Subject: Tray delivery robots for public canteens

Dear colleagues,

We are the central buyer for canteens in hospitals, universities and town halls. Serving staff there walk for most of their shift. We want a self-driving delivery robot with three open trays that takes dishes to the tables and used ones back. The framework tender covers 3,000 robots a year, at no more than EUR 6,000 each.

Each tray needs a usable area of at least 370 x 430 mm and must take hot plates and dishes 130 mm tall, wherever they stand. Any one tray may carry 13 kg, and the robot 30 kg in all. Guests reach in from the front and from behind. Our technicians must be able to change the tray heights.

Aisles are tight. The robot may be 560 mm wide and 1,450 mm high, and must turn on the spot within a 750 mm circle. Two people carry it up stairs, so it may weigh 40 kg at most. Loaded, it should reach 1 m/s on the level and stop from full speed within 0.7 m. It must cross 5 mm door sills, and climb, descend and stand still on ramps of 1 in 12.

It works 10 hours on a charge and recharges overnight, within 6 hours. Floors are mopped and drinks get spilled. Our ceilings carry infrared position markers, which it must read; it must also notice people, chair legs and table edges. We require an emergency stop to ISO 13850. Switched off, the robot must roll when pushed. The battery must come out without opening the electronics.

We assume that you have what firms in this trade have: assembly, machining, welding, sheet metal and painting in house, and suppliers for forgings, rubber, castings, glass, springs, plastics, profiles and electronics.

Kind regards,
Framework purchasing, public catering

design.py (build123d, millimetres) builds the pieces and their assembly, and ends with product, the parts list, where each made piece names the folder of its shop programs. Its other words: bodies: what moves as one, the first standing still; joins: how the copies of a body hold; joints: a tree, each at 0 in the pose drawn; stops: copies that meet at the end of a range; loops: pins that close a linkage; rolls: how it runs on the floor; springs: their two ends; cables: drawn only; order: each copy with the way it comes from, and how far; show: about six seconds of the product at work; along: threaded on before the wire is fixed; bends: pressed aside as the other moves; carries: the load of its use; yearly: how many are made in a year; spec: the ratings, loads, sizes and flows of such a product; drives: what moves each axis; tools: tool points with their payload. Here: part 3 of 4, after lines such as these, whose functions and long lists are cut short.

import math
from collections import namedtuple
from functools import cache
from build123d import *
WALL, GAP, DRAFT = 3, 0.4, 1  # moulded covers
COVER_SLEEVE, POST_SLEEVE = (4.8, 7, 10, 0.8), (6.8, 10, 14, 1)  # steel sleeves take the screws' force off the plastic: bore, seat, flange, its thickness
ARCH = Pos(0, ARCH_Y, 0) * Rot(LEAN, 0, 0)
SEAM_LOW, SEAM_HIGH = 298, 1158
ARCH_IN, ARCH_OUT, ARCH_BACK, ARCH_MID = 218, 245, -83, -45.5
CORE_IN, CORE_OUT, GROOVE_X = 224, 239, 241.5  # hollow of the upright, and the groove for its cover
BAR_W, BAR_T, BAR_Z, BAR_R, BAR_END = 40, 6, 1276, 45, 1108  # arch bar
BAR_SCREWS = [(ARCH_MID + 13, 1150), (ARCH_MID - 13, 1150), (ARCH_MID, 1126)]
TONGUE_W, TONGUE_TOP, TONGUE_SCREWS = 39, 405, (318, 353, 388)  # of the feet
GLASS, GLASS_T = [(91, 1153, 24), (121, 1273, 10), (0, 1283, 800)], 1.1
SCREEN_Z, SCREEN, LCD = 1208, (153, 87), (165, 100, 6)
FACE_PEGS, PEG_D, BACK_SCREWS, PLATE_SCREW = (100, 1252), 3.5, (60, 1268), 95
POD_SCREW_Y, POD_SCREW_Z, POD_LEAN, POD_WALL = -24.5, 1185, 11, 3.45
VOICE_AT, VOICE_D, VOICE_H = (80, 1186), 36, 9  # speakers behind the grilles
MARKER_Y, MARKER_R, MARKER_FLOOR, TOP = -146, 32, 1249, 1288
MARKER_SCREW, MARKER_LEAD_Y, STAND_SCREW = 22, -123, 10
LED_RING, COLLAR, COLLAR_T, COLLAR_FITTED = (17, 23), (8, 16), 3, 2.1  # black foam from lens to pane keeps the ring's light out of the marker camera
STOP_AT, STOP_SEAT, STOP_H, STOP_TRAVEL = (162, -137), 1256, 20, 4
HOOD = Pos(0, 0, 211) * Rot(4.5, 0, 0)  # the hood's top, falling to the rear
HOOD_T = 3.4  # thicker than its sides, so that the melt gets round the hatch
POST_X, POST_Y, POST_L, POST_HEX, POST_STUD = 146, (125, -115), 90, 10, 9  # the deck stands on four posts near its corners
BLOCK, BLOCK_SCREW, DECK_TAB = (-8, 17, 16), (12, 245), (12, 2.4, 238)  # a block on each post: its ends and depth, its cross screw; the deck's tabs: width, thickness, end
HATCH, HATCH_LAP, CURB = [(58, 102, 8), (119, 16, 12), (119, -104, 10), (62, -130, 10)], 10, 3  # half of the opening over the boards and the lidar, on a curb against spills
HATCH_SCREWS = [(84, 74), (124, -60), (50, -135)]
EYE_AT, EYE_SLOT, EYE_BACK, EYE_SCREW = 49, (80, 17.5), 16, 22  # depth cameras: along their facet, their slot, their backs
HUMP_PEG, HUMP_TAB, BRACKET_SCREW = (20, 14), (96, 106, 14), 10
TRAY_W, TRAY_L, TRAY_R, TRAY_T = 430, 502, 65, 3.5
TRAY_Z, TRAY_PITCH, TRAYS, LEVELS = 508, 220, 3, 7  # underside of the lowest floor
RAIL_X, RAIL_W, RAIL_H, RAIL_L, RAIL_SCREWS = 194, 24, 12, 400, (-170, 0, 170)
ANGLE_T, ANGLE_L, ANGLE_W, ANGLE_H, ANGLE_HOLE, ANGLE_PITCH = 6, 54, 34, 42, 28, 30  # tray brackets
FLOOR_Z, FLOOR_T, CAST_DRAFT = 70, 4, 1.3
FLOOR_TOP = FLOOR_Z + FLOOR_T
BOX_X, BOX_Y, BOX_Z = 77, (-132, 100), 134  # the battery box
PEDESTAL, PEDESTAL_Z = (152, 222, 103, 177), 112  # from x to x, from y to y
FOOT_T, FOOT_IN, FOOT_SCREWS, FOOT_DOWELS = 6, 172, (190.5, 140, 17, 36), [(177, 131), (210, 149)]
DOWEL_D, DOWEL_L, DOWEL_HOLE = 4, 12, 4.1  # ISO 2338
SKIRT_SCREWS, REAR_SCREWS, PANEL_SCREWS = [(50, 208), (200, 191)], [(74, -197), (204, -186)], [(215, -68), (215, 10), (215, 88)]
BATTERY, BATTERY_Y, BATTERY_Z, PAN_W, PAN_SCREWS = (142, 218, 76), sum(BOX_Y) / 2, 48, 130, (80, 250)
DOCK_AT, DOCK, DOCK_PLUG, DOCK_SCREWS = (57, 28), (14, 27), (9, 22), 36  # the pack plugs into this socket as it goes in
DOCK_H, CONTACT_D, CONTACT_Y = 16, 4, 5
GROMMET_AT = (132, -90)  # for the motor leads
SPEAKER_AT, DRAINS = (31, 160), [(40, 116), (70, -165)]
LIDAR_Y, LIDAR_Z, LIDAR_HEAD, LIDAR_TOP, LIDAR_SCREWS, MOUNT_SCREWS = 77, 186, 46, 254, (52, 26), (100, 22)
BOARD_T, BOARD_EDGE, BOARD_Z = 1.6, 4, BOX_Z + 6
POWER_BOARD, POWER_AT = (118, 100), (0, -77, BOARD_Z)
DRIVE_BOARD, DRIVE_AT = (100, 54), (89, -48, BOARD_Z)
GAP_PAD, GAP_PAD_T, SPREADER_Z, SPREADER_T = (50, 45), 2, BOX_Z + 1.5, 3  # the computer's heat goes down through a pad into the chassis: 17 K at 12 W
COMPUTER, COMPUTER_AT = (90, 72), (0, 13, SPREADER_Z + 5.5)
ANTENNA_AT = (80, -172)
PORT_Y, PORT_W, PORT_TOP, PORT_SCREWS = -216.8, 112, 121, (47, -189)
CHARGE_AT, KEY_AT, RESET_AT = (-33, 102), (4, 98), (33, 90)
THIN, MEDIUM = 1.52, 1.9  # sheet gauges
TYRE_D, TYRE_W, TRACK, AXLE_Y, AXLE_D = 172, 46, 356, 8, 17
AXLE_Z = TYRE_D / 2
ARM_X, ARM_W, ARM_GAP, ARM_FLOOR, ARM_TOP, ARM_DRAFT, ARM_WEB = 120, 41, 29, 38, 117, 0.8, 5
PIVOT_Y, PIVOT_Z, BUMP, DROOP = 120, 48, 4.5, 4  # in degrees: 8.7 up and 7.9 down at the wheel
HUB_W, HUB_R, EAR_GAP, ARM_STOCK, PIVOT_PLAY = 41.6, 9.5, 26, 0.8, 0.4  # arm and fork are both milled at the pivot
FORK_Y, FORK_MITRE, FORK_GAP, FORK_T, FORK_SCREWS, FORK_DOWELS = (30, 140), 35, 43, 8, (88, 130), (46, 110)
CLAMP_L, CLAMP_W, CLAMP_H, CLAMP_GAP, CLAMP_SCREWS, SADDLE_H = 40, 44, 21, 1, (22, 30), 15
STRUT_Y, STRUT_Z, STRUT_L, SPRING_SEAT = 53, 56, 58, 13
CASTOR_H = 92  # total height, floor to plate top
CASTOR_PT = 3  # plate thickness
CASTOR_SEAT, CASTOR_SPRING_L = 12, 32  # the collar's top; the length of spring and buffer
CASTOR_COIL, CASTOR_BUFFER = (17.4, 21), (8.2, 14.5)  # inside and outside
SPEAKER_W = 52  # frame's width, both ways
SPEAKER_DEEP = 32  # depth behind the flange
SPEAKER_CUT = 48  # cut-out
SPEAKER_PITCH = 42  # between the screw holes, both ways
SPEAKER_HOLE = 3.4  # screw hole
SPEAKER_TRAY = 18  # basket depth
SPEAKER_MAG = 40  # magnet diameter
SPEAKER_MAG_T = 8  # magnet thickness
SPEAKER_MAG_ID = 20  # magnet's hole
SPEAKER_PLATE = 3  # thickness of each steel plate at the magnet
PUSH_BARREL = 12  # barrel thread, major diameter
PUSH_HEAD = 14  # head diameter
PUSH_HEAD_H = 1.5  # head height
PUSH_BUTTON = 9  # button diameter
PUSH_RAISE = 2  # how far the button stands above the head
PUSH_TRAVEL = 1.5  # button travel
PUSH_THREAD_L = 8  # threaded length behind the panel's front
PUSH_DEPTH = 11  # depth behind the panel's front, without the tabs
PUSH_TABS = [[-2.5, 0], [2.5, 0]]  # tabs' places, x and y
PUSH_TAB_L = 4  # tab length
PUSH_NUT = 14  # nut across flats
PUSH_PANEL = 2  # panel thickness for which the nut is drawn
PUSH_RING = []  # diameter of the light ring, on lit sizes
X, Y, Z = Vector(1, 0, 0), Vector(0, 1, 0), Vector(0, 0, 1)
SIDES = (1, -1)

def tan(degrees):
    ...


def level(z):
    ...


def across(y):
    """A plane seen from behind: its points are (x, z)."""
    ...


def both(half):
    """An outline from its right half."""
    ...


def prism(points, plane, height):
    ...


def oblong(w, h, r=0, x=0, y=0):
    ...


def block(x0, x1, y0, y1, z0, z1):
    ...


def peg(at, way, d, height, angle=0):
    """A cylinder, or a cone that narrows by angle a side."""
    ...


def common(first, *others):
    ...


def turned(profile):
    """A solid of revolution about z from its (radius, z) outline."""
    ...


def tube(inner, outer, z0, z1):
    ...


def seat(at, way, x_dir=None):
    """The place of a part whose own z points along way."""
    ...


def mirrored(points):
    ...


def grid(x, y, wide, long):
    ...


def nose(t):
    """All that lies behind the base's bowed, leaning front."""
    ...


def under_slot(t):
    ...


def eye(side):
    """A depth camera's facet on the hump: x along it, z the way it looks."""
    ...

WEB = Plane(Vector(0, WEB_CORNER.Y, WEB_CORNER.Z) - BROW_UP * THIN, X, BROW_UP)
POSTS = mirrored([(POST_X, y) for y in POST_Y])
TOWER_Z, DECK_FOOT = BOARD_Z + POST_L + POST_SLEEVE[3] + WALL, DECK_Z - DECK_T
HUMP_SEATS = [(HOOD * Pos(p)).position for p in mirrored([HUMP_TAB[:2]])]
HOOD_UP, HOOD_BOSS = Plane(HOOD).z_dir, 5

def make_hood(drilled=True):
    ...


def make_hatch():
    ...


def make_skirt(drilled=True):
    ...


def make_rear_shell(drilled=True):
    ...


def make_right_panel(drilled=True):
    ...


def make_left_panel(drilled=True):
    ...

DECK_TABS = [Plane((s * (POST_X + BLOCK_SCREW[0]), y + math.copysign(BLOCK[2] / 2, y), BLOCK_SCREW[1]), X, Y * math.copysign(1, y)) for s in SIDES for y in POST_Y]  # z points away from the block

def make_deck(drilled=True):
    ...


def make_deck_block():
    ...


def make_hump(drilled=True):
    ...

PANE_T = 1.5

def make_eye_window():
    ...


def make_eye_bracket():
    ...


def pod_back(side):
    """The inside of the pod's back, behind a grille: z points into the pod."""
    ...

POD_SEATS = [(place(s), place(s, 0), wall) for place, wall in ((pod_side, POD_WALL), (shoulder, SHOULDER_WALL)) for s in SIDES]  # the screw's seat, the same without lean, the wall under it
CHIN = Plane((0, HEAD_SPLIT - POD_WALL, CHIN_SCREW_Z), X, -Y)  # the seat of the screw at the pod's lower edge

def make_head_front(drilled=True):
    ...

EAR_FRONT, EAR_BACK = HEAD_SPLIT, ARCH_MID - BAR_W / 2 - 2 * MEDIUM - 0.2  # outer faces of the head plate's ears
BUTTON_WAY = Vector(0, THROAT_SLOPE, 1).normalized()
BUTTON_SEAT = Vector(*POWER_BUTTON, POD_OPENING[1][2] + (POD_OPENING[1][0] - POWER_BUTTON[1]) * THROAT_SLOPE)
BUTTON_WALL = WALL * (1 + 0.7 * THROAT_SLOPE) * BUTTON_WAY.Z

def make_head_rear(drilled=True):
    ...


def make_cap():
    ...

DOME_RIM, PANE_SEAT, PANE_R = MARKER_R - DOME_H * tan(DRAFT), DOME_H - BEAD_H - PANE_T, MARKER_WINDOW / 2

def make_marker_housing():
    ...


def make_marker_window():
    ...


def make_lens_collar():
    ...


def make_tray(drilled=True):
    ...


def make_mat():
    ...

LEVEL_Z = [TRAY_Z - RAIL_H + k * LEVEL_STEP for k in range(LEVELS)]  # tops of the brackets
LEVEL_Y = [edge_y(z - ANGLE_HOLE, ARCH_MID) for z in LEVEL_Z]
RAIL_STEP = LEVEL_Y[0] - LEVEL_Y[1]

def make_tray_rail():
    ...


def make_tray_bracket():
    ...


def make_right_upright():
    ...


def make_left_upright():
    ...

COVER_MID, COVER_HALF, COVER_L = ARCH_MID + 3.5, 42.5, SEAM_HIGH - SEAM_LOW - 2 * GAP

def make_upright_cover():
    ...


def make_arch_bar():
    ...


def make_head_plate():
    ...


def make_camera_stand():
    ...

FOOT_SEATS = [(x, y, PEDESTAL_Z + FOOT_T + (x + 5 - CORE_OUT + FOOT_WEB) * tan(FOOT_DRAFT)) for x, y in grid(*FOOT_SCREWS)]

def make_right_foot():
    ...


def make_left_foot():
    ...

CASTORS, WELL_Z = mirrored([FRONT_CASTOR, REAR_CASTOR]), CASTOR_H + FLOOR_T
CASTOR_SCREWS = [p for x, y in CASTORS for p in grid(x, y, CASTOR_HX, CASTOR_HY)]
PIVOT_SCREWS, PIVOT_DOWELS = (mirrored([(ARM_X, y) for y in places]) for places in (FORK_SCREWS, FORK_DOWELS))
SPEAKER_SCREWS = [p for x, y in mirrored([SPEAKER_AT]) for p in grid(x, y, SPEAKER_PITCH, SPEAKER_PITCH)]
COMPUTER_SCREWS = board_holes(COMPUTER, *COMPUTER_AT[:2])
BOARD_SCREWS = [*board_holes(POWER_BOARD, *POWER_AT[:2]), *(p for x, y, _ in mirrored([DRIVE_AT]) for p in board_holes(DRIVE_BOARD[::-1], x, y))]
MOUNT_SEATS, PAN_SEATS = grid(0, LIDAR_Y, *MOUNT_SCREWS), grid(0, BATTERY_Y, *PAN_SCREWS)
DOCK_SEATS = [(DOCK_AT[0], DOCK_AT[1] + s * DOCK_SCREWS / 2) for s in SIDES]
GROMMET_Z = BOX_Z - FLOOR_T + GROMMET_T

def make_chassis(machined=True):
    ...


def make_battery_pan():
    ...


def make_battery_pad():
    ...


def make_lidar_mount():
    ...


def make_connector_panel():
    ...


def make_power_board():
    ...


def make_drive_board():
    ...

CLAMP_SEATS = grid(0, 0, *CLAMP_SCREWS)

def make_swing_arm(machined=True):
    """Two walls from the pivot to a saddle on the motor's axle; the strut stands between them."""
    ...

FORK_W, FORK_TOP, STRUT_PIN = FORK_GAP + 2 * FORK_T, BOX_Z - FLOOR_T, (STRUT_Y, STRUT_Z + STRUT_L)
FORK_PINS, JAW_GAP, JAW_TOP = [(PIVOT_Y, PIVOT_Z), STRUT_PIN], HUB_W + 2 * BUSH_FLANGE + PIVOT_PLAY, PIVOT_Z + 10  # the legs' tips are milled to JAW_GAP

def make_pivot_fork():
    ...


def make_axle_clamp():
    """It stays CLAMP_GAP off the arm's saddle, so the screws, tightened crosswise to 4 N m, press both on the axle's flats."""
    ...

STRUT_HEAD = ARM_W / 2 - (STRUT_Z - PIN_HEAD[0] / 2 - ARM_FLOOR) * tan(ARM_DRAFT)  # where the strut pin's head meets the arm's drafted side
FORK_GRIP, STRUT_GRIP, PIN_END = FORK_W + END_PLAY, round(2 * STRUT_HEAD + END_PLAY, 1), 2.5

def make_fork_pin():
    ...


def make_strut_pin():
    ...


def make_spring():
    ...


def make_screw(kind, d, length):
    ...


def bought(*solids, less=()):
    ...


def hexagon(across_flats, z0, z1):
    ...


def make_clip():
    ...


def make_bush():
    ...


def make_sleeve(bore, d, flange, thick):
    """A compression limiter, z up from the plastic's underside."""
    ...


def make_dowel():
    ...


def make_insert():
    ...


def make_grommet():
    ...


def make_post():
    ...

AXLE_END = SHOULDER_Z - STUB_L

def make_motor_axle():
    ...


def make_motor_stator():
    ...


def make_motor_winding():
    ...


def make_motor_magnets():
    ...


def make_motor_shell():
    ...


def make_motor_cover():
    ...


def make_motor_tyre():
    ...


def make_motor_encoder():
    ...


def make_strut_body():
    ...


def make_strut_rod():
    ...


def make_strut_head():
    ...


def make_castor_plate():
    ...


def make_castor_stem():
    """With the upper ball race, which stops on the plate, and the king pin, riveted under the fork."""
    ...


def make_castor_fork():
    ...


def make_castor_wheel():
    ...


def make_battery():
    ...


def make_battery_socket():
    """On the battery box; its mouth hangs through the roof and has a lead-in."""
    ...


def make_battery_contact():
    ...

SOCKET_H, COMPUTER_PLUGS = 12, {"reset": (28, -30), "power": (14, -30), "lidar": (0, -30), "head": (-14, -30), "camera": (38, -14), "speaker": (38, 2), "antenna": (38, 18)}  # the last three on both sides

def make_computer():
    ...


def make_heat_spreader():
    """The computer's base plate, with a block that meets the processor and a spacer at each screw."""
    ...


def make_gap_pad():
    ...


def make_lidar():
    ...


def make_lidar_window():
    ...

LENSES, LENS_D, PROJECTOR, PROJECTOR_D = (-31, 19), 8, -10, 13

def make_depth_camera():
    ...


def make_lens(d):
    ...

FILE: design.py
def make_speaker_frame():
    a, b = SPEAKER_CUT / 2 - 1.5, min(SPEAKER_MAG / 2 + 3, SPEAKER_CUT / 2 - 2)
    with BuildPart() as frame:
        with BuildSketch(Plane.XZ):  # 0.8 mm sheet, pressed to a bowl
            with BuildLine():
                Polyline((0, -SPEAKER_TRAY), (b, -SPEAKER_TRAY), (a + 0.9, 0), (a + 0.9, 0.8), (a, 0.8), (b - 0.9, -SPEAKER_TRAY + 0.8), (0, -SPEAKER_TRAY + 0.8), close=True)
            make_face()
        revolve(axis=Axis.Z)
        with PolarLocations((a + b) / 2, 4):
            with Locations((0, 0, -SPEAKER_TRAY * 0.48)):
                Box(12, SPEAKER_CUT * 0.42, SPEAKER_TRAY * 0.5, mode=Mode.SUBTRACT)  # windows behind the cone
        with BuildSketch():
            with BuildSketch(mode=Mode.PRIVATE) as rounds:
                Circle(SPEAKER_W / 2)
                with GridLocations(SPEAKER_PITCH, SPEAKER_PITCH, 2, 2):
                    Circle(SPEAKER_HOLE)
            make_hull(rounds.sketch.edges())
            Circle(a, mode=Mode.SUBTRACT)
            with GridLocations(SPEAKER_PITCH, SPEAKER_PITCH, 2, 2):
                Circle(SPEAKER_HOLE / 2, mode=Mode.SUBTRACT)
        extrude(amount=0.8)
        with Locations((0, 0, -SPEAKER_TRAY), (0, 0, -SPEAKER_TRAY - SPEAKER_PLATE - SPEAKER_MAG_T)):
            Cylinder(SPEAKER_MAG / 2 - 1, SPEAKER_PLATE, align=(Align.CENTER, Align.CENTER, Align.MAX))
        with Locations((0, 0, -SPEAKER_TRAY)):
            Cylinder(SPEAKER_MAG_ID / 2 - 2, SPEAKER_DEEP - SPEAKER_TRAY, align=(Align.CENTER, Align.CENTER, Align.MAX))  # the pole
    return frame.part


def make_speaker_magnet():
    with BuildPart() as magnet:
        with Locations((0, 0, -SPEAKER_TRAY - SPEAKER_PLATE)):
            Cylinder(SPEAKER_MAG / 2, SPEAKER_MAG_T, align=(Align.CENTER, Align.CENTER, Align.MAX))
            Cylinder(SPEAKER_MAG_ID / 2, SPEAKER_MAG_T, align=(Align.CENTER, Align.CENTER, Align.MAX), mode=Mode.SUBTRACT)
        chamfer(magnet.edges().filter_by(GeomType.CIRCLE), 0.5)
    return magnet.part


def make_speaker_cone():
    a, c, low, roll = SPEAKER_CUT / 2 - 1.5, SPEAKER_MAG_ID / 2 - 1.4, -SPEAKER_TRAY + 2.5, 0.08 * SPEAKER_W
    with BuildPart() as cone:
        with BuildSketch(Plane.XZ):  # edge, half-round roll, cone and dust cap: one curve drawn twice, 0.4 mm apart
            with BuildLine():
                for z in (0.8, 1.2):
                    Line((a + 1.5, z), (a - 0.5, z))
                    ThreePointArc((a - 0.5, z), (a - 0.5 - roll / 2, z + 0.35 * roll), (a - 0.5 - roll, z))
                    Line((a - 0.5 - roll, z), (c, low + z))
                    ThreePointArc((c, low + z), (c / 2, low + z + 0.26 * c), (0, low + z + 0.35 * c))
                Line((a + 1.5, 0.8), (a + 1.5, 1.2))
                Line((0, low + 0.35 * c + 0.8), (0, low + 0.35 * c + 1.2))
            make_face()
        revolve(axis=Axis.Z)
        with BuildSketch(Plane.XY.offset(0.8)):  # the card ring that holds the edge down
            Circle(SPEAKER_W / 2 - 0.5)
            Circle(a + 0.5, mode=Mode.SUBTRACT)
            with GridLocations(SPEAKER_PITCH, SPEAKER_PITCH, 2, 2):
                Circle(SPEAKER_HOLE, mode=Mode.SUBTRACT)
        extrude(amount=1.2)
    return cone.part


def make_speaker_terminals():
    inner = SPEAKER_MAG / 2 - 0.9
    long = min(SPEAKER_CUT / 2 - 0.8, SPEAKER_MAG / 2 + 8) - inner  # so that the tags pass the cut-out
    with BuildPart() as terminals:
        with Locations((0, -inner, -SPEAKER_TRAY)):
            Box(10, 2.8, 1, align=(Align.CENTER, Align.MAX, Align.MAX))  # fibre board under the bowl's floor
        with Locations((-3, -inner, -SPEAKER_TRAY - 1), (3, -inner, -SPEAKER_TRAY - 1)):
            Box(2.4, long, 0.5, align=(Align.CENTER, Align.MAX, Align.MAX))
    return terminals.part


def make_speaker_grille():
    """Pressed steel, over the cone; the speaker's screws hold it."""
    r, screws = SPEAKER_W / 2, grid(0, 0, SPEAKER_PITCH, SPEAKER_PITCH)
    cup = turned([(r - 0.4, 0.8), (r + 0.4, 0.8), (r - 1, 6), (0, 6), (0, 5.2), (r - 1.6, 5.2), (r - 0.4, 2.2)])
    ears = prism(oblong(SPEAKER_W, SPEAKER_W, 5), level(0.8), 0.8) - peg((0, 0, 0), Z, 2 * r - 0.6, 3)
    slots = [prism(oblong(2.4, 2 * math.sqrt((r - 4) ** 2 - x**2), 1.1, x), level(4), 3) for x in range(-20, 21, 4)]
    return bought(cup, ears, less=[*slots, *(peg((x, y, 0), Z, SPEAKER_HOLE, 2) for x, y in screws)])


def make_voice_speaker():
    r = VOICE_D / 2
    return bought(turned([(r, 0), (r, 3), (r - 7, 5), (r - 7, VOICE_H), (0, VOICE_H), (0, 2), (6, 3), (r - 2, 1), (r - 2, 0)]))


LENS_TOP = PANE_SEAT - COLLAR_FITTED


def make_marker_camera():
    body = [prism(oblong(55, 12, 5.9), Plane.XY, 2), prism(oblong(30, 30, 3), Plane.XY, 20), peg((0, 0, 20), Z, COLLAR[1], LENS_TOP - 20), tube(*LED_RING, 20, PANE_SEAT - 2)]
    return bought(*body, less=[peg((0, 0, LENS_TOP - 0.5), Z, 6, 1), *(peg((s * MARKER_SCREW, 0, -1), Z, 4.5, 4) for s in SIDES)])


DISPLAY_PLUGS, DISPLAY_PLUG_Z = (-40, -22, 0), 1255  # on its board's upper edge: video and USB, supply, marker camera


def make_display():
    at, sockets = dict(y=SCREEN_Z), [block(x - 6, x + 6, -17, -10, SCREEN_Z + 43, DISPLAY_PLUG_Z) for x in DISPLAY_PLUGS]
    return bought(prism(oblong(*SCREEN, **at), across(0), GLASS_T), prism(oblong(*LCD[:2], 3.5, **at), across(-GLASS_T), LCD[2]), prism(oblong(110, 60, 2, y=SCREEN_Z + 14), across(-GLASS_T - LCD[2]), 11), *sockets)


def make_cover_glass():
    return bought(prism(both(GLASS), across(0), GLASS_T), less=[prism(oblong(*SCREEN, y=SCREEN_Z), across(1), 4)])


STOP_PLUG = -27


def make_stop_body():
    """With the right-angled plug on its four terminals."""
    return bought(turned([(0, -19), (7.5, -19), (7.5, -10), (8, -10), (8, 0), (10, 0), (10, 3, 1), (6.1, 3), (6.1, -3), (0, -3)]), block(-6, 6, -4, 4, STOP_PLUG, -19))


def make_stop_head():
    return bought(turned([(0, 1.2), (6, 1.2), (6, STOP_H - 11), (15, STOP_H - 11, 1), (15, STOP_H, 1.5), (0, STOP_H)]))


def make_panel_nut(panel):
    return bought(hexagon(18, -panel - 3, -panel), less=[peg((0, 0, 0), -Z, 16, 10)])


def make_push_body():
    with BuildPart() as body:
        with Locations((0, 0, PUSH_HEAD_H / 2)):
            Cylinder(PUSH_HEAD / 2, PUSH_HEAD_H)
        chamfer(body.edges().sort_by(Axis.Z)[-1], 0.8)
        with Locations((0, 0, -PUSH_THREAD_L / 2)):
            Cylinder(PUSH_BARREL / 2, PUSH_THREAD_L)
        with Locations((0, 0, -PUSH_DEPTH / 2)):
            Cylinder(PUSH_BARREL / 2 - 1, PUSH_DEPTH)  # plastic switch block
        with Locations(*[(x, y, -PUSH_DEPTH - PUSH_TAB_L / 2) for x, y in PUSH_TABS]):
            Box(0.5, 2.2 if PUSH_BARREL < 14 else 2.8, PUSH_TAB_L)
        with Locations(*[Location((x, y, -PUSH_DEPTH - PUSH_TAB_L + 2), (0, 90, 0)) for x, y in PUSH_TABS]):
            Cylinder(0.6, 1, mode=Mode.SUBTRACT)
        for ring in PUSH_RING:  # light ring round the button
            with Locations((0, 0, PUSH_HEAD_H)):
                Cylinder(ring / 2, 0.5, mode=Mode.SUBTRACT)
        with Locations((0, 0, PUSH_HEAD_H - 2.6 - PUSH_TRAVEL)):
            Cylinder(PUSH_BUTTON / 2 + 0.1, 9, align=(Align.CENTER, Align.CENTER, Align.MIN), mode=Mode.SUBTRACT)
    return body.part


def make_push_button():
    with BuildPart() as button:
        with Locations((0, 0, PUSH_HEAD_H - 2.5)):
            Cylinder(PUSH_BUTTON / 2, 2.5 + PUSH_RAISE, align=(Align.CENTER, Align.CENTER, Align.MIN))
        fillet(button.edges().sort_by(Axis.Z)[-1], 0.25)
    return button.part


def make_push_nut():
    with BuildPart() as nut:
        with BuildSketch(Plane.XY.offset(-PUSH_PANEL)):
            RegularPolygon(PUSH_NUT / 2, 6, major_radius=False)
            Circle(PUSH_BARREL / 2 + 0.04, mode=Mode.SUBTRACT)
        extrude(amount=-3)
    return nut.part


def make_charge_socket():
    return bought(turned([(0, -18), (7, -18), (7, -9), (8, -9), (8, 0), (10, 0), (10, 2), (8, 2), (8, 11), (6.5, 11), (6.5, 3), (0, 3)]))


def make_socket_cap():
    return bought(turned([(7.96, 3), (10.5, 3), (10.5, 14, 2), (0, 14), (0, 11), (7.96, 11)]), block(-3, 3, -17, -9, 11, 13.5), block(-15, -9, -11, -3, 11, 13.5))


def make_key_switch():
    return bought(turned([(0, -24), (7.5, -24), (7.5, -10), (8, -10), (8, 0), (11, 0), (11, 6, 1.5), (6, 6), (6, 15, 1), (0, 15)]), less=[block(-0.8, 0.8, -4, 4, 9, 16)])


def make_light_strip():
    return bought(common(nose(6) - nose(11.5), under_slot(-2) - under_slot(0), block(-170, 170, 150, 300, 0, 200)))


def make_antenna():
    return bought(prism(oblong(15, 60, 2), Plane.XY, 1))


# Places
WHEELS = [seat((s * TRACK / 2, AXLE_Y, AXLE_Z), X * s, Z * -s) for s in SIDES]
ARMS = [Pos(s * ARM_X, 0, 0) for s in SIDES]
STRUTS = [Pos(s * ARM_X, STRUT_Y, STRUT_Z) for s in SIDES]
CLAMPS = [Pos(s * ARM_X, AXLE_Y, AXLE_Z) * Rot(0, 180, 0) for s in SIDES]
CASTOR_PLATES = [Pos(x, y, CASTOR_H) for x, y in CASTORS]
CASTOR_PLACES = [at * Rot(0, 0, 90) for at in CASTOR_PLATES]
COVER_SEATS = [*mirrored(SKIRT_SCREWS), *mirrored(REAR_SCREWS), *mirrored(PANEL_SCREWS)]
BLOCKS = [Pos(x, y, TOWER_Z) * Rot(0, 0, 0 if x > 0 else 180) for x, y in POSTS]
SPEAKERS = [Pos(x, y, FLOOR_Z) * Rot(0, 180, 0) for x, y in mirrored([SPEAKER_AT])]
TRAY_LEVELS = [k * (LEVELS - 1) // (TRAYS - 1) for k in range(TRAYS)]
TRAY_HEIGHTS = [LEVEL_Z[k] + RAIL_H for k in TRAY_LEVELS]
ANGLES = [Pos(s * ARCH_IN, LEVEL_Y[k], LEVEL_Z[k]) * Rot(0, 0, 90 - 90 * s) for k in TRAY_LEVELS for s in SIDES]
DRIVES = [Pos(at) * Rot(0, 0, -90) for at in mirrored([DRIVE_AT])]
EYES = [Location(eye(s)) for s in SIDES]
VOICES = [ARCH * Location(pod_back(s)) for s in SIDES]
STOP = Pos(*STOP_AT, STOP_SEAT)
BUTTON = ARCH * seat(BUTTON_SEAT, -BUTTON_WAY, X)
CHARGE, KEY, RESET = (seat((x, PORT_Y, z), -Y, X) for x, z in (CHARGE_AT, KEY_AT, RESET_AT))

ANTENNAS = [HOOD * Pos(x, y, -HOOD_T - 1) * Rot(0, 0, 90) for x, y in mirrored([ANTENNA_AT])]


def from_above(places, z):
    return [Pos(x, y, z) for x, y in places]


def from_below(places, z):
    return [Pos(x, y, z) * Rot(180, 0, 0) for x, y in places]


def pin_seats(pins, half):
    """On each side, half outward from the middle of the arm."""
    return [seat((s * (ARM_X + half), y, z), X * s, Y * s) for s in SIDES for y, z in pins]


SCREWS = {  # kind, thread, length, places
    "Castor screw, thread lock": ("ISO7380", 5, 12, from_below(CASTOR_SCREWS, CASTOR_H - CASTOR_PT)),
    "Fork screw, thread lock": ("ISO4762", 6, 20, from_below(PIVOT_SCREWS, FORK_TOP - FORK_T)),
    "Foot screw, thread lock": ("ISO4762", 6, 16, [Pos(p) for p in mirrored(FOOT_SEATS)]),
    "Clamp screw, thread lock": ("ISO4762", 5, 35, [at * Pos(x, y, CLAMP_H) for at in CLAMPS for x, y in CLAMP_SEATS]),
    "Upright screw, thread lock": ("ISO7380", 5, 12, [ARCH * seat((s * GROOVE_X, ARCH_MID, z), X * s) for s in SIDES for z in TONGUE_SCREWS]),
    "Bracket screw, thread lock": ("ISO10642", 5, 12, [at * seat((0.05 - ANGLE_T, k * ANGLE_PITCH / 2, -ANGLE_HOLE), -X) for at in ANGLES for k in SIDES]),
    "Rail screw": ("ISO7380", 5, 16, [at * seat((RAIL_X - ARCH_IN, k * RAIL_STEP, -ANGLE_T), -Z) for at in ANGLES for k in SIDES]),
    "Post screw, thread lock": ("ISO10642", 6, 35, from_above(POSTS, DECK_FOOT - 0.03)),
    "Tray screw": ("ISO10642", 4, 12, [Pos(s * RAIL_X, y, z + TRAY_T - 0.02) for z in TRAY_HEIGHTS for s in SIDES for y in RAIL_SCREWS]),
    "Arch screw": ("ISO10642", 4, 12, [ARCH * seat((s * (ARCH_IN + 0.02), y, z), X * -s) for s in SIDES for y, z in BAR_SCREWS]),
    "Cover screw, thread lock": ("ISO7380", 4, 12, from_below(COVER_SEATS, FLOOR_Z - WALL - COVER_SLEEVE[3])),
    "Pan screw, thread lock": ("ISO7380", 4, 10, from_below(PAN_SEATS, FLOOR_Z - THIN)),
    "Panel screw": ("ISO7380", 4, 10, from_above(mirrored([PORT_SCREWS]), FLOOR_TOP + THIN)),
    "Mount screw": ("ISO7380", 4, 8, from_above(MOUNT_SEATS, BOX_Z + MEDIUM)),
    "Socket screw": ("ISO7045", 3, 10, from_above(DOCK_SEATS, BOX_Z + 3)),
    "Plate screw": ("ISO7380", 4, 8, [ARCH * at for at in from_above(mirrored([(PLATE_SCREW, ARCH_MID)]), BAR_Z + BAR_T + MEDIUM)]),
    "Stand screw": ("ISO7380", 4, 16, [ARCH * at for at in from_below(mirrored([(STAND_SCREW, ARCH_MID)]), BAR_Z)]),
    "Cap screw": ("ISO7380", 4, 16, from_above(mirrored([(MARKER_SCREW, MARKER_Y)]), MARKER_FLOOR + 2)),
    "Board screw": ("ISO7045", 3, 8, from_above(BOARD_SCREWS, BOARD_Z + BOARD_T)),
    "Computer screw": ("ISO7045", 3, 12, from_above(COMPUTER_SCREWS, COMPUTER_AT[2] + BOARD_T)),
    "Speaker screw": ("ISO7045", 3, 8, from_below(SPEAKER_SCREWS, FLOOR_Z - 1.6)),
    "Lidar screw": ("ISO7045", 3, 8, from_below(grid(0, LIDAR_Y, *LIDAR_SCREWS), LIDAR_Z - MEDIUM)),
    "Camera screw": ("ISO7045", 3, 8, [at * seat((k * EYE_SCREW, 0, -EYE_BACK - THIN), -Z) for at in EYES for k in SIDES]),
    "Deck screw": ("ISO7380", 4, 12, [Location(at.offset(DECK_TAB[1] + 0.1)) for at in DECK_TABS]),
    "Hump screw": ("TAPPING", 3.5, 9.5, [seat(at + HOOD_UP * WALL, HOOD_UP) for at in HUMP_SEATS]),
    "Pod screw": ("ISO7045", 3, 8, [ARCH * Location(at) for at in (*(at for at, *_ in POD_SEATS), CHIN)]),
    "Web screw": ("TAPPING", 3.5, 9.5, [Location(WEB) * at for at in from_below(mirrored([(BRACKET_SCREW, 0)]), 0)]),
    "Hatch screw": ("TAPPING", 3.5, 9.5, [HOOD * at for at in from_above(mirrored(HATCH_SCREWS), CURB + THIN)]),
    "Head screw": ("TAPPING", 3.5, 9.5, [ARCH * seat((x, EAR_BACK + MEDIUM, z), Y) for x, z in mirrored([BACK_SCREWS])]),
}


def screws(name):
    *size, places = SCREWS[name]
    return put(make_screw(*size), places)


def put(piece, places):
    return [at * piece for at in places]


if __name__ == "__main__":
    assembly = Compound(children=[
        make_chassis(),  # Chassis-1
        make_right_foot(),  # Right foot-1
        make_left_foot(),  # Left foot-1
        make_hood(),  # Hood-1
        HOOD * Pos(0, 0, CURB) * make_hatch(),  # Hatch-1
        make_skirt(),  # Skirt-1
        make_rear_shell(),  # Rear shell-1
        make_right_panel(),  # Right side panel-1
        make_left_panel(),  # Left side panel-1
        make_deck(),  # Deck-1
        make_hump(),  # Sensor hump-1
        Location(WEB) * make_eye_bracket(),  # Camera bracket-1
        *put(make_eye_window(), [at * Pos(0, 0, -WALL - PANE_T) for at in EYES]),  # Depth camera window
        *put(make_depth_camera(), EYES),  # Depth camera
        *put(make_lens(LENS_D), [at * Pos(x, 0, -7) for at in EYES for x in LENSES]),  # Depth camera lens
        *put(make_lens(PROJECTOR_D), [at * Pos(PROJECTOR, 0, -7) for at in EYES]),  # Depth camera projector
        *put(make_post(), from_above(POSTS, BOARD_Z)),  # Hood post
        *put(make_sleeve(*POST_SLEEVE), from_above(POSTS, TOWER_Z - WALL)),  # Post sleeve
        *put(make_sleeve(*COVER_SLEEVE), from_above(COVER_SEATS, FLOOR_Z - WALL)),  # Cover sleeve
        *put(make_deck_block(), BLOCKS),  # Deck block
        *put(make_dowel(), from_above(mirrored(FOOT_DOWELS), PEDESTAL_Z - FLOOR_T)),  # Foot dowel
        *put(make_antenna(), ANTENNAS),  # Antenna
        make_light_strip(),  # Light strip-1
        ARCH * make_right_upright(),  # Right upright-1
        ARCH * make_left_upright(),  # Left upright-1
        *put(make_upright_cover(), [ARCH * Pos(0, COVER_MID, SEAM_LOW + GAP) * Rot(0, 0, turn) for turn in (0, 180)]),  # Upright cover
        ARCH * make_arch_bar(),  # Arch bar-1
        ARCH * Pos(0, 0, BAR_Z + BAR_T) * make_head_plate(),  # Head plate-1
        make_camera_stand(),  # Camera stand-1
        make_cap(),  # Arch cap-1
        ARCH * make_head_front(),  # Head front-1
        *put(make_insert(), [ARCH * Location(at.offset(-wall)) for at, _, wall in (*POD_SEATS, (CHIN, CHIN, POD_WALL))]),  # Pod insert
        ARCH * make_head_rear(),  # Head rear-1
        *put(make_voice_speaker(), VOICES),  # Voice speaker
        ARCH * make_display(),  # Display-1
        ARCH * make_cover_glass(),  # Display glass-1
        Pos(0, MARKER_Y, MARKER_FLOOR) * make_marker_camera(),  # Marker camera-1
        Pos(0, MARKER_Y, MARKER_FLOOR + LENS_TOP) * make_lens_collar(),  # Lens collar-1
        Pos(0, MARKER_Y, MARKER_FLOOR) * make_marker_housing(),  # Marker housing-1
        Pos(0, MARKER_Y, MARKER_FLOOR + PANE_SEAT) * make_marker_window(),  # Marker window-1
        STOP * make_stop_body(),  # Emergency stop body-1
        STOP * make_stop_head(),  # Emergency stop button-1
        STOP * make_panel_nut(WALL),  # Emergency stop nut-1
        BUTTON * make_push_body(),  # Power button body-1
        BUTTON * make_push_button(),  # Power button-1
        BUTTON * Pos(0, 0, PUSH_PANEL - BUTTON_WALL) * make_push_nut(),  # Power button nut-1
        *put(make_tray(), [Pos(0, 0, z) for z in TRAY_HEIGHTS]),  # Tray
        *put(make_mat(), [Pos(0, 0, z + TRAY_T) for z in TRAY_HEIGHTS]),  # Tray mat
        *put(make_tray_rail(), [Pos(s * RAIL_X, 0, z) for z in TRAY_HEIGHTS for s in SIDES]),  # Tray rail
        *put(make_tray_bracket(), ANGLES),  # Tray bracket
        Pos(0, BATTERY_Y, BATTERY_Z) * make_battery(),  # Battery-1
        Pos(0, BATTERY_Y, BATTERY_Z - THIN) * Rot(0, 0, 90) * make_battery_pan(),  # Battery pan-1
        Pos(0, BATTERY_Y, BATTERY_Z + BATTERY[2]) * make_battery_pad(),  # Battery pad-1
        Pos(*DOCK_AT, BOX_Z) * make_battery_socket(),  # Battery socket-1
        *put(make_battery_contact(), [Pos(DOCK_AT[0], DOCK_AT[1] - s * CONTACT_Y, BOX_Z) for s in SIDES]),  # Battery contact
        *put(make_grommet(), from_above(mirrored([GROMMET_AT]), GROMMET_Z)),  # Grommet
        Pos(POWER_AT) * make_power_board(),  # Power board-1
        *put(make_drive_board(), DRIVES),  # Drive board
        Pos(COMPUTER_AT) * make_computer(),  # Computer-1
        Pos(*COMPUTER_AT[:2], SPREADER_Z) * make_heat_spreader(),  # Heat spreader-1
        Pos(*COMPUTER_AT[:2], BOX_Z) * make_gap_pad(),  # Thermal pad-1
        Pos(0, LIDAR_Y, LIDAR_Z - MEDIUM) * make_lidar_mount(),  # Lidar mount-1
        Pos(0, LIDAR_Y, LIDAR_Z) * make_lidar(),  # Lidar-1
        Pos(0, LIDAR_Y, LIDAR_TOP - 16) * make_lidar_window(),  # Lidar window-1
        *put(make_speaker_frame(), SPEAKERS),  # Speaker frame
        *put(make_speaker_magnet(), SPEAKERS),  # Speaker magnet
        *put(make_speaker_cone(), SPEAKERS),  # Speaker cone
        *put(make_speaker_terminals(), SPEAKERS),  # Speaker terminals
        *put(make_speaker_grille(), SPEAKERS),  # Speaker grille
        Pos(0, 0, FLOOR_TOP) * make_connector_panel(),  # Connector panel-1
        CHARGE * make_charge_socket(),  # Charge socket-1
        CHARGE * make_socket_cap(),  # Charge socket cap-1
        CHARGE * make_panel_nut(THIN),  # Charge socket nut-1
        KEY * make_key_switch(),  # Key switch-1
        KEY * make_panel_nut(THIN),  # Key switch nut-1
        RESET * make_push_body(),  # Reset button body-1
        RESET * make_push_button(),  # Reset button-1
        RESET * Pos(0, 0, PUSH_PANEL - THIN) * make_push_nut(),  # Reset button nut-1
        *put(make_swing_arm(), ARMS),  # Swing arm
        *put(make_axle_clamp(), CLAMPS),  # Axle clamp
        *put(make_pivot_fork(), ARMS),  # Pivot fork
        *put(make_dowel(), from_above(PIVOT_DOWELS, FORK_TOP - FORK_T)),  # Fork dowel
        *put(make_bush(), [seat((s * ARM_X + k * HUB_W / 2, PIVOT_Y, PIVOT_Z), X * k) for s in SIDES for k in SIDES]),  # Pivot bush
        *put(make_fork_pin(), pin_seats(FORK_PINS, FORK_W / 2)),  # Fork pin
        *put(make_strut_pin(), pin_seats([(STRUT_Y, STRUT_Z)], STRUT_HEAD)),  # Strut pin
        *put(make_clip(), pin_seats(FORK_PINS, FORK_W / 2 - FORK_GRIP - 0.72)),  # Fork clip
        *put(make_clip(), pin_seats([(STRUT_Y, STRUT_Z)], STRUT_HEAD - STRUT_GRIP - 0.72)),  # Strut clip
        *put(make_strut_body(), STRUTS),  # Strut body
        *put(make_strut_rod(), STRUTS),  # Strut rod
        *put(make_strut_head(), STRUTS),  # Strut head
        *put(make_spring(), [at * Pos(0, 0, SPRING_SEAT) for at in STRUTS]),  # Suspension spring
        *put(make_motor_axle(), WHEELS),  # Motor axle
        *put(make_motor_stator(), WHEELS),  # Motor stator
        *put(make_motor_winding(), WHEELS),  # Motor winding
        *put(make_motor_encoder(), WHEELS),  # Motor encoder
        *put(bought(tube(AXLE_D, 22.8, -21, -11)), WHEELS),  # Inboard bearing inner ring
        *put(bought(tube(12, 17.1, 9, 17)), WHEELS),  # Outboard bearing inner ring
        *put(bought(tube(22.9, 35, -21, -11)), WHEELS),  # Inboard bearing outer ring
        *put(bought(tube(17.2, 28, 9, 17)), WHEELS),  # Outboard bearing outer ring
        *put(bought(tube(AXLE_D, 30, -26, -21.5)), WHEELS),  # Motor shaft seal
        *put(bought(tube(46, 56, -19, -14.5)), WHEELS),  # Encoder ring
        *put(make_motor_magnets(), WHEELS),  # Motor rotor
        *put(make_motor_shell(), WHEELS),  # Motor shell
        *put(make_motor_cover(), WHEELS),  # Motor cover
        *put(make_motor_tyre(), WHEELS),  # Tyre
        *put(make_castor_plate(), CASTOR_PLATES),  # Castor plate
        *put(make_castor_stem(), CASTOR_PLATES),  # Castor stem
        *put(bought(tube(*CASTOR_COIL, 0, CASTOR_SPRING_L)), [at * Pos(0, 0, CASTOR_SEAT) for at in CASTOR_PLATES]),  # Castor spring
        *put(bought(tube(*CASTOR_BUFFER, 0, CASTOR_SPRING_L)), [at * Pos(0, 0, CASTOR_SEAT) for at in CASTOR_PLATES]),  # Castor buffer
        *put(make_castor_fork(), CASTOR_PLACES),  # Castor fork
        *put(make_castor_wheel(), CASTOR_PLACES),  # Castor wheel
        *screws("Castor screw, thread lock"),  # Castor screw, thread lock
        *screws("Fork screw, thread lock"),  # Fork screw, thread lock
        *screws("Foot screw, thread lock"),  # Foot screw, thread lock
        *screws("Clamp screw, thread lock"),  # Clamp screw, thread lock
        *screws("Upright screw, thread lock"),  # Upright screw, thread lock
        *screws("Bracket screw, thread lock"),  # Bracket screw, thread lock
        *screws("Rail screw"),  # Rail screw
        *screws("Post screw, thread lock"),  # Post screw, thread lock
        *screws("Tray screw"),  # Tray screw
        *screws("Arch screw"),  # Arch screw
        *screws("Cover screw, thread lock"),  # Cover screw, thread lock
        *screws("Pan screw, thread lock"),  # Pan screw, thread lock
        *screws("Panel screw"),  # Panel screw
        *screws("Mount screw"),  # Mount screw
        *screws("Socket screw"),  # Socket screw
        *screws("Stand screw"),  # Stand screw
        *screws("Cap screw"),  # Cap screw
        *screws("Board screw"),  # Board screw
        *screws("Computer screw"),  # Computer screw
        *screws("Speaker screw"),  # Speaker screw
        *screws("Lidar screw"),  # Lidar screw
        *screws("Camera screw"),  # Camera screw
        *screws("Deck screw"),  # Deck screw
        *screws("Hump screw"),  # Hump screw
        *screws("Pod screw"),  # Pod screw
        *screws("Web screw"),  # Web screw
        *screws("Hatch screw"),  # Hatch screw
        *screws("Head screw"),  # Head screw
        *screws("Plate screw"),  # Plate screw
    ])

# Wiring. Each lead ends in a keyed plug and runs through rounded corners; the plugs, and the ties that hold the still leads, are left out
POWER_PLUGS = {
    "battery": (44, 36), "right rail": (24, 30), "left rail": (-50, 30), "right control": (16, 45), "left control": (-38, 45), "stop": (-20, 44.5), "light": (-2, 45),
    "key": (-4, -45.5), "computer": (14, -44), "head": (30, -44.5), "charger": (43, -44),
}
DRIVE_PLUGS = {"rail": (-44, 0), "phases": (42, 0), "control": (-34, -22), "encoder": (-35, 22)}
RAIL_PIN = 2.5  # the pins of an XT30 from its middle; plus lies toward -y on the power board and toward +y on a drive board


def lead(d, *corners, start="frame", colour="black"):
    """A cable through its corners, each rounded to a little over three diameters. Up to its first corner it moves with start."""
    at = [Vector(p) for p in corners]
    ways = [(b - a).normalized() for a, b in zip(at, at[1:])]
    through = [(at[0], ways[0])]
    for corner, u, v in zip(at[1:], ways, ways[1:]):
        back = 3.3 * d * tan(u.get_angle(v) / 2)
        through += [(corner - u * back, u), (corner + v * back, v)]
    through.append((at[-1], ways[-1]))
    points = [[start if k < 3 else "frame", [round(c, 2) for c in p], [round(c, 4) for c in way]] for k, (p, way) in enumerate(through)]
    return {"d": d, "finish": f"{colour} rubber", "through": points}


def plug(x, y, z, high):
    """Out of a socket and up to the height of its run."""
    return [(x, y, z), (x, y, high)]


def power(name, high, dx=0, dy=0):
    return plug(*(Pos(POWER_AT) * Pos(*POWER_PLUGS[name], BOARD_T) * Pos(dx, dy)).position, high)


def drive(k, name, high, dy=0):
    return plug(*(DRIVES[k] * Pos(*DRIVE_PLUGS[name], BOARD_T) * Pos(0, dy)).position, high)[::-1]


def computer(name, high, side=1):
    x, y = COMPUTER_PLUGS[name]
    return plug(side * x, COMPUTER_AT[1] + y, COMPUTER_AT[2] + SOCKET_H, high)[::-1]


def in_arch(*points):
    return [(ARCH * Pos(p)).position for p in points]


def riser(side, x, z, channel):
    """Past the lidar, into the root of an upright and up its front channel."""
    return [(side * x, 40, z), (side * x, 146, z), (side * 196, 160, z), *in_arch((side * channel[0], channel[1], z + 38), (side * channel[0], channel[1], 1222))]


def motor_lead(k, d, shift, *way):
    """Out of the axle's bore, back along the tunnel and up through the grommet; the free span takes the arm's swing."""
    s, (x, y), z = SIDES[k], GROMMET_AT, AXLE_Z + shift
    turn = TRACK / 2 + AXLE_END - 3.3 * d - 0.5
    corners = [(TRACK / 2 + AXLE_END + 6, AXLE_Y, z), (turn, AXLE_Y, z), (turn, -45, z), (x, y + shift, z), (x, y + shift, way[0][2])]
    return lead(d, *((s * x, y, z) for x, y, z in corners), *way, start=("right", "left")[k] + " arm")


def rail_lead(k, s, colour):
    """From plus to plus (s = 1), or from minus to minus; the right pair bends round the battery's leads."""
    z = 168 + s * 2
    way = [] if k else [(44, s - 34, z)]
    return lead(3, *power(("right", "left")[k] + " rail", z, dy=-s * RAIL_PIN), *way, *drive(k, "rail", z, s * RAIL_PIN), colour=colour)


CABLES = [
    *(lead(4.6, *plug(DOCK_AT[0], DOCK_AT[1] - s * CONTACT_Y, BOX_Z + DOCK_H, 185 - 3 * s), *power("battery", 185 - 3 * s, s * 3.6)[::-1], colour=colour) for s, colour in zip(SIDES, ("red", "black"))),
    *(rail_lead(k, s, colour) for k in (0, 1) for s, colour in zip(SIDES, ("red", "black"))),
    *(lead(3.5, *power(name + " control", 175), *drive(k, "control", 175)) for k, name in enumerate(("right", "left"))),
    *(motor_lead(k, 6.5, -2.1, *drive(k, "phases", 186)) for k in (0, 1)),
    *(motor_lead(k, 4, 3.3, *drive(k, "encoder", 194)) for k in (0, 1)),
    lead(5.5, (CHARGE * Pos(0, 0, -18)).position, (CHARGE_AT[0], -172, CHARGE_AT[1]), (20, -160, 145), (43, -160, 178), *power("charger", 178)[::-1], colour="red"),
    lead(3, (KEY * Pos(0, 0, -24)).position, (KEY_AT[0], -145, KEY_AT[1]), (KEY_AT[0], -145, 165), *power("key", 165)[::-1]),
    lead(2.5, (RESET * Pos(0, 0, -PUSH_DEPTH - PUSH_TAB_L)).position, (RESET_AT[0], -140, RESET_AT[1]), (22, -140, 192), *computer("reset", 192)),
    lead(5, *power("computer", 180), (6, -70, 186), *computer("power", 186)),
    lead(5, *computer("head", 192)[::-1], (-58, 5, 192), *riser(-1, 58, 182, (234.5, -15)), *in_arch((-196, -15, 1275), (-120, -14, 1292), (DISPLAY_PLUGS[0], -14, 1292), (DISPLAY_PLUGS[0], -14, DISPLAY_PLUG_Z))),
    lead(4, *power("head", 197), (-60, -70, 197), (-60, -20, 197), *riser(-1, 68, 172, (229.5, -20)), *in_arch((-196, -20, 1266), (-120, -22, 1290), (DISPLAY_PLUGS[1], -21, 1290), (DISPLAY_PLUGS[1], -14, DISPLAY_PLUG_Z))),
    lead(4, *power("stop", 199), (68, 0, 199), *riser(1, 68, 174, (233.5, -17)), *in_arch((212, -19, 1268), (190, -30, 1280)), (STOP * Pos(6, 0, STOP_PLUG + 4)).position, colour="yellow"),
    lead(3, (0, MARKER_Y + 15, MARKER_FLOOR + 14), (0, MARKER_LEAD_Y, MARKER_FLOOR + 12), (0, MARKER_LEAD_Y, 1228), *in_arch((DISPLAY_PLUGS[2], -14, DISPLAY_PLUG_Z))),
    lead(2.5, (BUTTON * Pos(0, 0, -PUSH_DEPTH - PUSH_TAB_L + 1)).position, *in_arch((-118, -34, 1264), (-112, -28, 1228), (-80, -14, 1226), (-55, -13, 1226))),
    *(lead(3.5, (at * Pos(34, 0, -EYE_BACK)).position, (at * Pos(34, 0, -55)).position, (s * 50, 100, 192), (s * 48, 30, 190), *computer("camera", 190, s)) for s, at in zip(SIDES, EYES)),
    *(lead(2, (at * Pos(0, 0, VOICE_H)).position, *in_arch((s * 76, -13, 1200), (s * 55, -13, 1200))) for s, at in zip(SIDES, VOICES)),
    lead(3.5, (0, LIDAR_Y - 34, LIDAR_Z + 11), *computer("lidar", LIDAR_Z + 11)),
    *(lead(2.5, *plug(s * SPEAKER_AT[0], SPEAKER_AT[1] - 22.5, FLOOR_Z + SPEAKER_TRAY + 1.5, 172), (s * 24, 60, 172), *computer("speaker", 172, s)) for s in SIDES),
    lead(2.5, (0, 226, 93), (0, 206, 99), (0, 190, 177), (-8, 100, 177), *power("light", 177)[::-1]),
    *(lead(1.5, at.position, (at * Pos(0, 0, -9)).position, (s * 60, -100, 200), (s * 30, -10, 205), *computer("antenna", 205, s)) for s, at in zip(SIDES, ANTENNAS)),
]


def copies(name, first, last=None):
    return [f"{name}-{k}" for k in range(first, (last or first) + 1)]


def share(name, k, count):
    """The k-th lot of count copies."""
    return copies(name, k * count + 1, (k + 1) * count)


def made(folder, material, finish):
    return {"folder": folder, "material": material, "finish": finish}


def unit(name, material, finish, grams, *threads):
    return {"bought": name, "material": material, "finish": finish, "grams": grams, **({"threads": list(threads)} if threads else {})}


def thread(male, d, pitch, a, b):
    return {"male": male, "d": d, "pitch": pitch, "from": list(a), "to": list(b)}


def panel_part(piece, name, material, finish, grams, panel):
    """A switch or socket of 16 mm and the nut that holds it in its panel."""
    body = piece + (" body" if piece == "Emergency stop" else "")
    return {body: unit(name, material, finish, grams, thread(True, 16, 1, (0, 0, 0), (0, 0, -9))), piece + " nut": unit(name, "brass", "nickel", 1.6, thread(False, 16, 1, (0, 0, -panel), (0, 0, -panel - 3)))}


def push_button(piece, finish):
    return {
        piece + " body": unit(PUSH, "stainless steel 304", finish, 5, thread(True, PUSH_BARREL, 0.75, (0, 0, 0), (0, 0, -PUSH_THREAD_L))),
        piece: unit(PUSH, "stainless steel 304", finish, 0.8),
        piece + " nut": unit(PUSH, "nickel brass", "nickel", 1.1, thread(False, PUSH_BARREL, 0.75, (0, 0, -PUSH_PANEL), (0, 0, -PUSH_PANEL - 3))),
    }


DARK, WHITE, BLACK = "#3c4653 plastic", "#f2f2f2 plastic", "#232324 plastic"
MOTOR = "brushless hub servo motor with tyre 172 mm, 24 V 200 W, 7 N m rated, 18 N m peak, 250 rpm, Hall sensors and magnetic encoder 4096, IP65"
STRUT = "shock absorber 58 mm, stroke 10, with end stops"
CASTOR = "sprung swivel castor, top plate 60 x 32, 60 x 20 polyurethane, ball bearings, 60 kg, travel 11: coil spring 3.7 N/mm, and from 28 N a polyurethane buffer 60 N/mm"
COMPUTER_NAME = "single-board computer 12 V 12 W on an aluminium heat spreader, with CAN, USB, Wi-Fi, inertial sensor and audio amplifier"
SPEAKER = "full-range loudspeaker 52 x 52 x 32, 4 ohm, 5 W"
DEPTH_CAMERA = "stereo depth camera, 50 mm baseline, USB 5 V 2 W"
LIDAR = "planar lidar scanner 360 degrees, 25 m, USB 5 V 2.5 W"
DISPLAY = "7 inch touch display with cover glass, driver board, amplifier and USB hub, 12 V 4 W"
STOP_NAME = "emergency stop button 16 mm, 30 mm head, twist release, 2 NC, 3 A, short one-piece body with plug"
PUSH = "panel push button 12 mm, momentary, raised, short body, 2 A"
SOCKET = "charging socket 16 mm, 3 female contacts, 30 V 8 A, with cap"
DOCK_NAME = "blind-mate battery socket, 2 floating contacts, 60 A, with 4 mm2 leads"
MOTOR_FIXED = {"Motor axle": ("steel", "steel", 165), "Motor stator": ("electrical steel", "blackened steel", 900), "Motor winding": ("copper", "copper", 400), "Motor encoder": ("FR4", "green plastic", 12), "Inboard bearing inner ring": ("steel", "steel", 14), "Outboard bearing inner ring": ("steel", "steel", 7)}
MOTOR_TURNING = {"Motor rotor": ("steel", "nickel", 400), "Motor shell": ("aluminium", "black paint", 450), "Motor cover": ("aluminium", "black paint", 170), "Tyre": ("rubber", "dark grey rubber", 340), "Inboard bearing outer ring": ("steel", "steel", 26), "Outboard bearing outer ring": ("steel", "steel", 15), "Motor shaft seal": ("rubber NBR", "black rubber", 4), "Encoder ring": ("ferrite", "black plastic", 14)}

PIECES = {
    "Chassis": made("chassis", "aluminium A380", "aluminium"),
    "Right foot": made("right_foot", "aluminium A380", "aluminium"),
    "Left foot": made("left_foot", "aluminium A380", "aluminium"),
    "Hood": made("hood", "ABS", DARK),
    "Hatch": made("hatch", "aluminium 5052-H32", "#3c4653 paint"),
    "Skirt": made("skirt", "ABS", DARK),
    "Rear shell": made("rear_shell", "ABS", DARK),
    "Right side panel": made("right_panel", "ABS", WHITE),
    "Left side panel": made("left_panel", "ABS", WHITE),
    "Deck": made("deck", "ABS", DARK),
    "Deck block": made("deck_block", "aluminium 6061-T6", "#232324 paint"),
    "Sensor hump": made("hump", "ABS", "#454b5e plastic"),
    "Camera bracket": made("eye_bracket", "aluminium 5052-H32", "aluminium"),
    "Depth camera window": made("eye_window", "acrylic", "clear"),
    "Right upright": made("right_upright", "aluminium 6063-T6", "#3c4653 paint"),
    "Left upright": made("left_upright", "aluminium 6063-T6", "#3c4653 paint"),
    "Upright cover": made("upright_cover", "aluminium 6063-T6", "#f2f2f2 paint"),
    "Arch bar": made("arch_bar", "aluminium 6061-T6", "aluminium"),
    "Head plate": made("head_plate", "aluminium 5052-H32", "aluminium"),
    "Camera stand": made("camera_stand", "aluminium 6063-T6", "aluminium"),
    "Arch cap": made("cap", "ABS", "#f5c518 plastic"),  # the yellow background of the emergency stop
    "Head front": made("head_front", "ABS", DARK),
    "Head rear": made("head_rear", "ABS", DARK),
    "Marker housing": made("marker_housing", "ABS", WHITE),
    "Marker window": made("marker_window", "acrylic", "#1c1820 plastic"),  # passes infrared only
    "Lens collar": made("lens_collar", "foam", "black foam"),
    "Tray": made("tray", "PC-ABS", BLACK),
    "Tray mat": made("mat", "silicone", "#333334 rubber"),
    "Tray rail": made("tray_rail", "aluminium 6061-T6", "#232324 paint"),
    "Tray bracket": made("tray_bracket", "aluminium 6061-T6", "#232324 paint"),
    "Battery pan": made("battery_pan", "galvanised steel DX51D", "zinc steel"),
    "Battery pad": made("battery_pad", "foam", "black foam"),
    "Lidar mount": made("lidar_mount", "aluminium 5052-H32", "aluminium"),
    "Connector panel": made("connector_panel", "steel DC01", "black paint"),
    "Power board": made("power_board", "FR4", "green"),
    "Drive board": made("drive_board", "FR4", "green"),
    "Swing arm": made("swing_arm", "aluminium A380", "aluminium"),
    "Pivot fork": made("pivot_fork", "aluminium 6061-T6", "aluminium"),
    "Axle clamp": made("axle_clamp", "aluminium 6061-T6", "aluminium"),
    "Fork pin": made("fork_pin", "case-hardening steel 16MnCr5", "steel"),
    "Strut pin": made("strut_pin", "case-hardening steel 16MnCr5", "steel"),
    "Suspension spring": made("spring", "spring steel", "blackened steel"),
    **{name: unit(MOTOR, *part) for name, part in {**MOTOR_FIXED, **MOTOR_TURNING}.items()},
    "Pivot bush": unit("flanged composite bush 8 x 10 x 7.5, flange 15", "steel with PTFE lining", "tin", 2),
    "Post sleeve": unit("knurled flanged compression limiter for M6, 6.8 x 10 x 3, flange 14", "steel", "zinc steel", 1.9),
    "Cover sleeve": unit("knurled flanged compression limiter for M4, 4.8 x 7 x 3, flange 10", "steel", "zinc steel", 0.9),
    "Pod insert": {"bought": "INSERT M3x4"},
    **{name + " dowel": {"bought": f"ISO2338 {DOWEL_D}x{DOWEL_L}"} for name in ("Foot", "Fork")},
    "Grommet": {**unit("rubber grommet for a 25 mm hole, 25 x 19, 2 mm panel", "rubber", "black rubber", 2.6), "flexible": True},
    "Fork clip": {"bought": "DIN6799 6"},
    "Strut clip": {"bought": "DIN6799 6"},
    "Strut body": unit(STRUT, "aluminium", "black anodised aluminium", 28),
    "Strut rod": unit(STRUT, "steel", "chrome", 9, thread(True, 6, 1, (0, 0, STRUT_L - 18), (0, 0, STRUT_L - 9))),
    "Strut head": unit("shock absorber eye M6 with spring seat, bore 8", "aluminium", "black anodised aluminium", 16, thread(False, 6, 1, (0, 0, STRUT_L - 18), (0, 0, STRUT_L - 9))),
    "Castor plate": unit(CASTOR, "zinc steel", "zinc steel", 130),
    "Castor stem": unit(CASTOR, "steel", "zinc steel", 70),
    "Castor spring": unit(CASTOR, "spring steel", "blackened steel", 7),
    "Castor buffer": unit(CASTOR, "polyurethane rubber", "#c9a227 rubber", 4),
    "Castor fork": unit(CASTOR, "zinc steel", "zinc steel", 85),
    "Castor wheel": unit(CASTOR, "polyurethane", "dark grey rubber", 48),
    "Battery": unit("lithium-ion battery pack 25.2 V 25 Ah, 40 A, with protection board, 40 A fuse, thermistor and blind-mate plug", "PC-ABS V0", "blue plastic", 4200),
    "Battery socket": unit(DOCK_NAME, "PA66", "black plastic", 10),
    "Battery contact": unit(DOCK_NAME, "brass", "gold", 2),
    "Computer": unit(COMPUTER_NAME, "FR4", "green", 122),
    "Heat spreader": unit(COMPUTER_NAME, "aluminium", "black anodised aluminium", 68),
    "Thermal pad": unit("self-adhesive thermal gap pad 50 x 45 x 2, 3 W/mK", "silicone", "#8fa3b8 rubber", 13),
    "Lidar": unit(LIDAR, "aluminium", "black paint", 190, *(thread(False, 3, 0.5, (x, y, 0), (x, y, 8)) for x, y in grid(0, 0, *LIDAR_SCREWS))),
    "Lidar window": unit(LIDAR, "PC", "#151518 plastic", 25),
    "Depth camera": unit(DEPTH_CAMERA, "aluminium", "black paint", 35, *(thread(False, 3, 0.5, (s * EYE_SCREW, 0, -EYE_BACK), (s * EYE_SCREW, 0, 8 - EYE_BACK)) for s in SIDES)),
    "Depth camera lens": unit(DEPTH_CAMERA, "glass", "chrome", 0.4),
    "Depth camera projector": unit(DEPTH_CAMERA, "glass", "chrome", 0.8),
    "Marker camera": unit("infrared marker camera with LED ring, USB 5 V 2 W", "PC", "black plastic", 35),
    "Display": unit(DISPLAY, "glass", "#3a3b3d plastic", 210),
    "Display glass": unit(DISPLAY, "glass", "#17181b plastic", 35),
    "Speaker frame": unit(SPEAKER, "zinc steel", "zinc steel", 67),
    "Speaker magnet": unit(SPEAKER, "hard ferrite", "black ferrite", 37),
    "Speaker cone": {**unit(SPEAKER, "paper", "black paper", 1.4), "flexible": True},
    "Speaker terminals": unit(SPEAKER, "tinned brass on fibre board", "tin", 0.4),

    "Speaker grille": unit("pressed steel loudspeaker grille 52 x 52", "steel", "black paint", 12),
    "Voice speaker": unit("voice loudspeaker 36 mm, 4 ohm, 3 W, with adhesive gasket", "zinc steel", "black paint", 16),
    "Light strip": unit("adhesive LED light strip 8 x 2, 12 V 3 W", "TPU", "#20242c plastic", 8),
    "Antenna": unit("adhesive Wi-Fi antenna 60 x 15", "FR4", "black plastic", 2),
    "Hood post": unit("hexagon standoff M6 x 90, male and female, 10 across flats", "steel", "zinc steel", 60, thread(True, 6, 1, (0, 0, 0), (0, 0, -POST_STUD)), thread(False, 6, 1, (0, 0, POST_L), (0, 0, POST_L - 14))),
    **panel_part("Emergency stop", STOP_NAME, "PA6", "black plastic", 9, WALL),
    "Emergency stop button": unit(STOP_NAME, "PA6", "#a8202e plastic", 6),
    **push_button("Power button", "blackened steel"),
    **push_button("Reset button", "stainless steel"),
    **panel_part("Key switch", "panel key switch 16 mm, 2 positions, maintained, 1 NO, 3 A", "zinc", "dark grey paint", 25, THIN),
    **panel_part("Charge socket", SOCKET, "zinc", "nickel", 14, THIN),
    "Charge socket cap": unit(SOCKET, "rubber", "#e08a12 rubber", 3),
    **{name: {"bought": f"{kind} {'' if kind == 'TAPPING' else 'M'}{d}x{length}"} for name, (kind, d, length, _) in SCREWS.items()},
}
for name in ("Arch screw", "Bracket screw, thread lock", "Rail screw", "Pod screw", "Hatch screw", "Hump screw", "Deck screw"):
    PIECES[name]["finish"] = "blackened steel"

COVER_SLEEVES = {cover + "-1": copies("Cover sleeve", *span) for cover, span in (("Skirt", (1, 4)), ("Rear shell", (5, 8)), ("Right side panel", (9, 11)), ("Left side panel", (12, 14)))}
BODIES, JOINTS, LOOPS, STOPS, SPRINGS, DRIVE_LIST = {"frame": ["Chassis-1"], "stop button": ["Emergency stop button-1"]}, [], [], [], [], []
JOINS = [
    *([pane, "Sensor hump-1", "glue"] for pane in copies("Depth camera window", 1, 2)),
    *([antenna, "Hood-1", "glue"] for antenna in copies("Antenna", 1, 2)),
    *([speaker, "Head rear-1", "glue"] for speaker in copies("Voice speaker", 1, 2)),
    *([f"Tray mat-{k}", f"Tray-{k}", "rests"] for k in (1, 2, 3)),
    *([bush, f"Swing arm-{k + 1}", "press"] for k in (0, 1) for bush in share("Pivot bush", k, 2)),
    *([sleeve, "Hood-1", "press"] for sleeve in copies("Post sleeve", 1, 4)),
    *([sleeve, cover, "press"] for cover, sleeves in COVER_SLEEVES.items() for sleeve in sleeves),
    *([dowel, seat_of, "press"] for k, side in enumerate(("Right", "Left")) for name, seat_of in (("Foot", f"{side} foot-1"), ("Fork", f"Pivot fork-{k + 1}")) for dowel in share(name + " dowel", k, 2)),
    *([grommet, "Chassis-1", "snap"] for grommet in copies("Grommet", 1, 2)),
    *([insert, "Head front-1", "press"] for insert in copies("Pod insert", 1, 5)),
    ["Display glass-1", "Head front-1", "glue"],  # with elastic foam tape, which is cut to change the display; its thickness is left out
    ["Light strip-1", "Skirt-1", "glue"], ["Display-1", "Display glass-1", "glue"], ["Marker window-1", "Marker housing-1", "glue"], ["Battery pad-1", "Battery-1", "glue"],
    ["Lens collar-1", "Marker camera-1", "glue"], ["Thermal pad-1", "Chassis-1", "glue"],  # both are self-adhesive
    ["Marker housing-1", "Arch cap-1", "snap"], ["Charge socket cap-1", "Charge socket-1", "press"],
]


def hinge(name, on, moves, at, axis=X, **more):
    JOINTS.append({"name": name, "type": "hinge", "on": on, "moves": moves, "at": list(at), "axis": list(axis), **more})
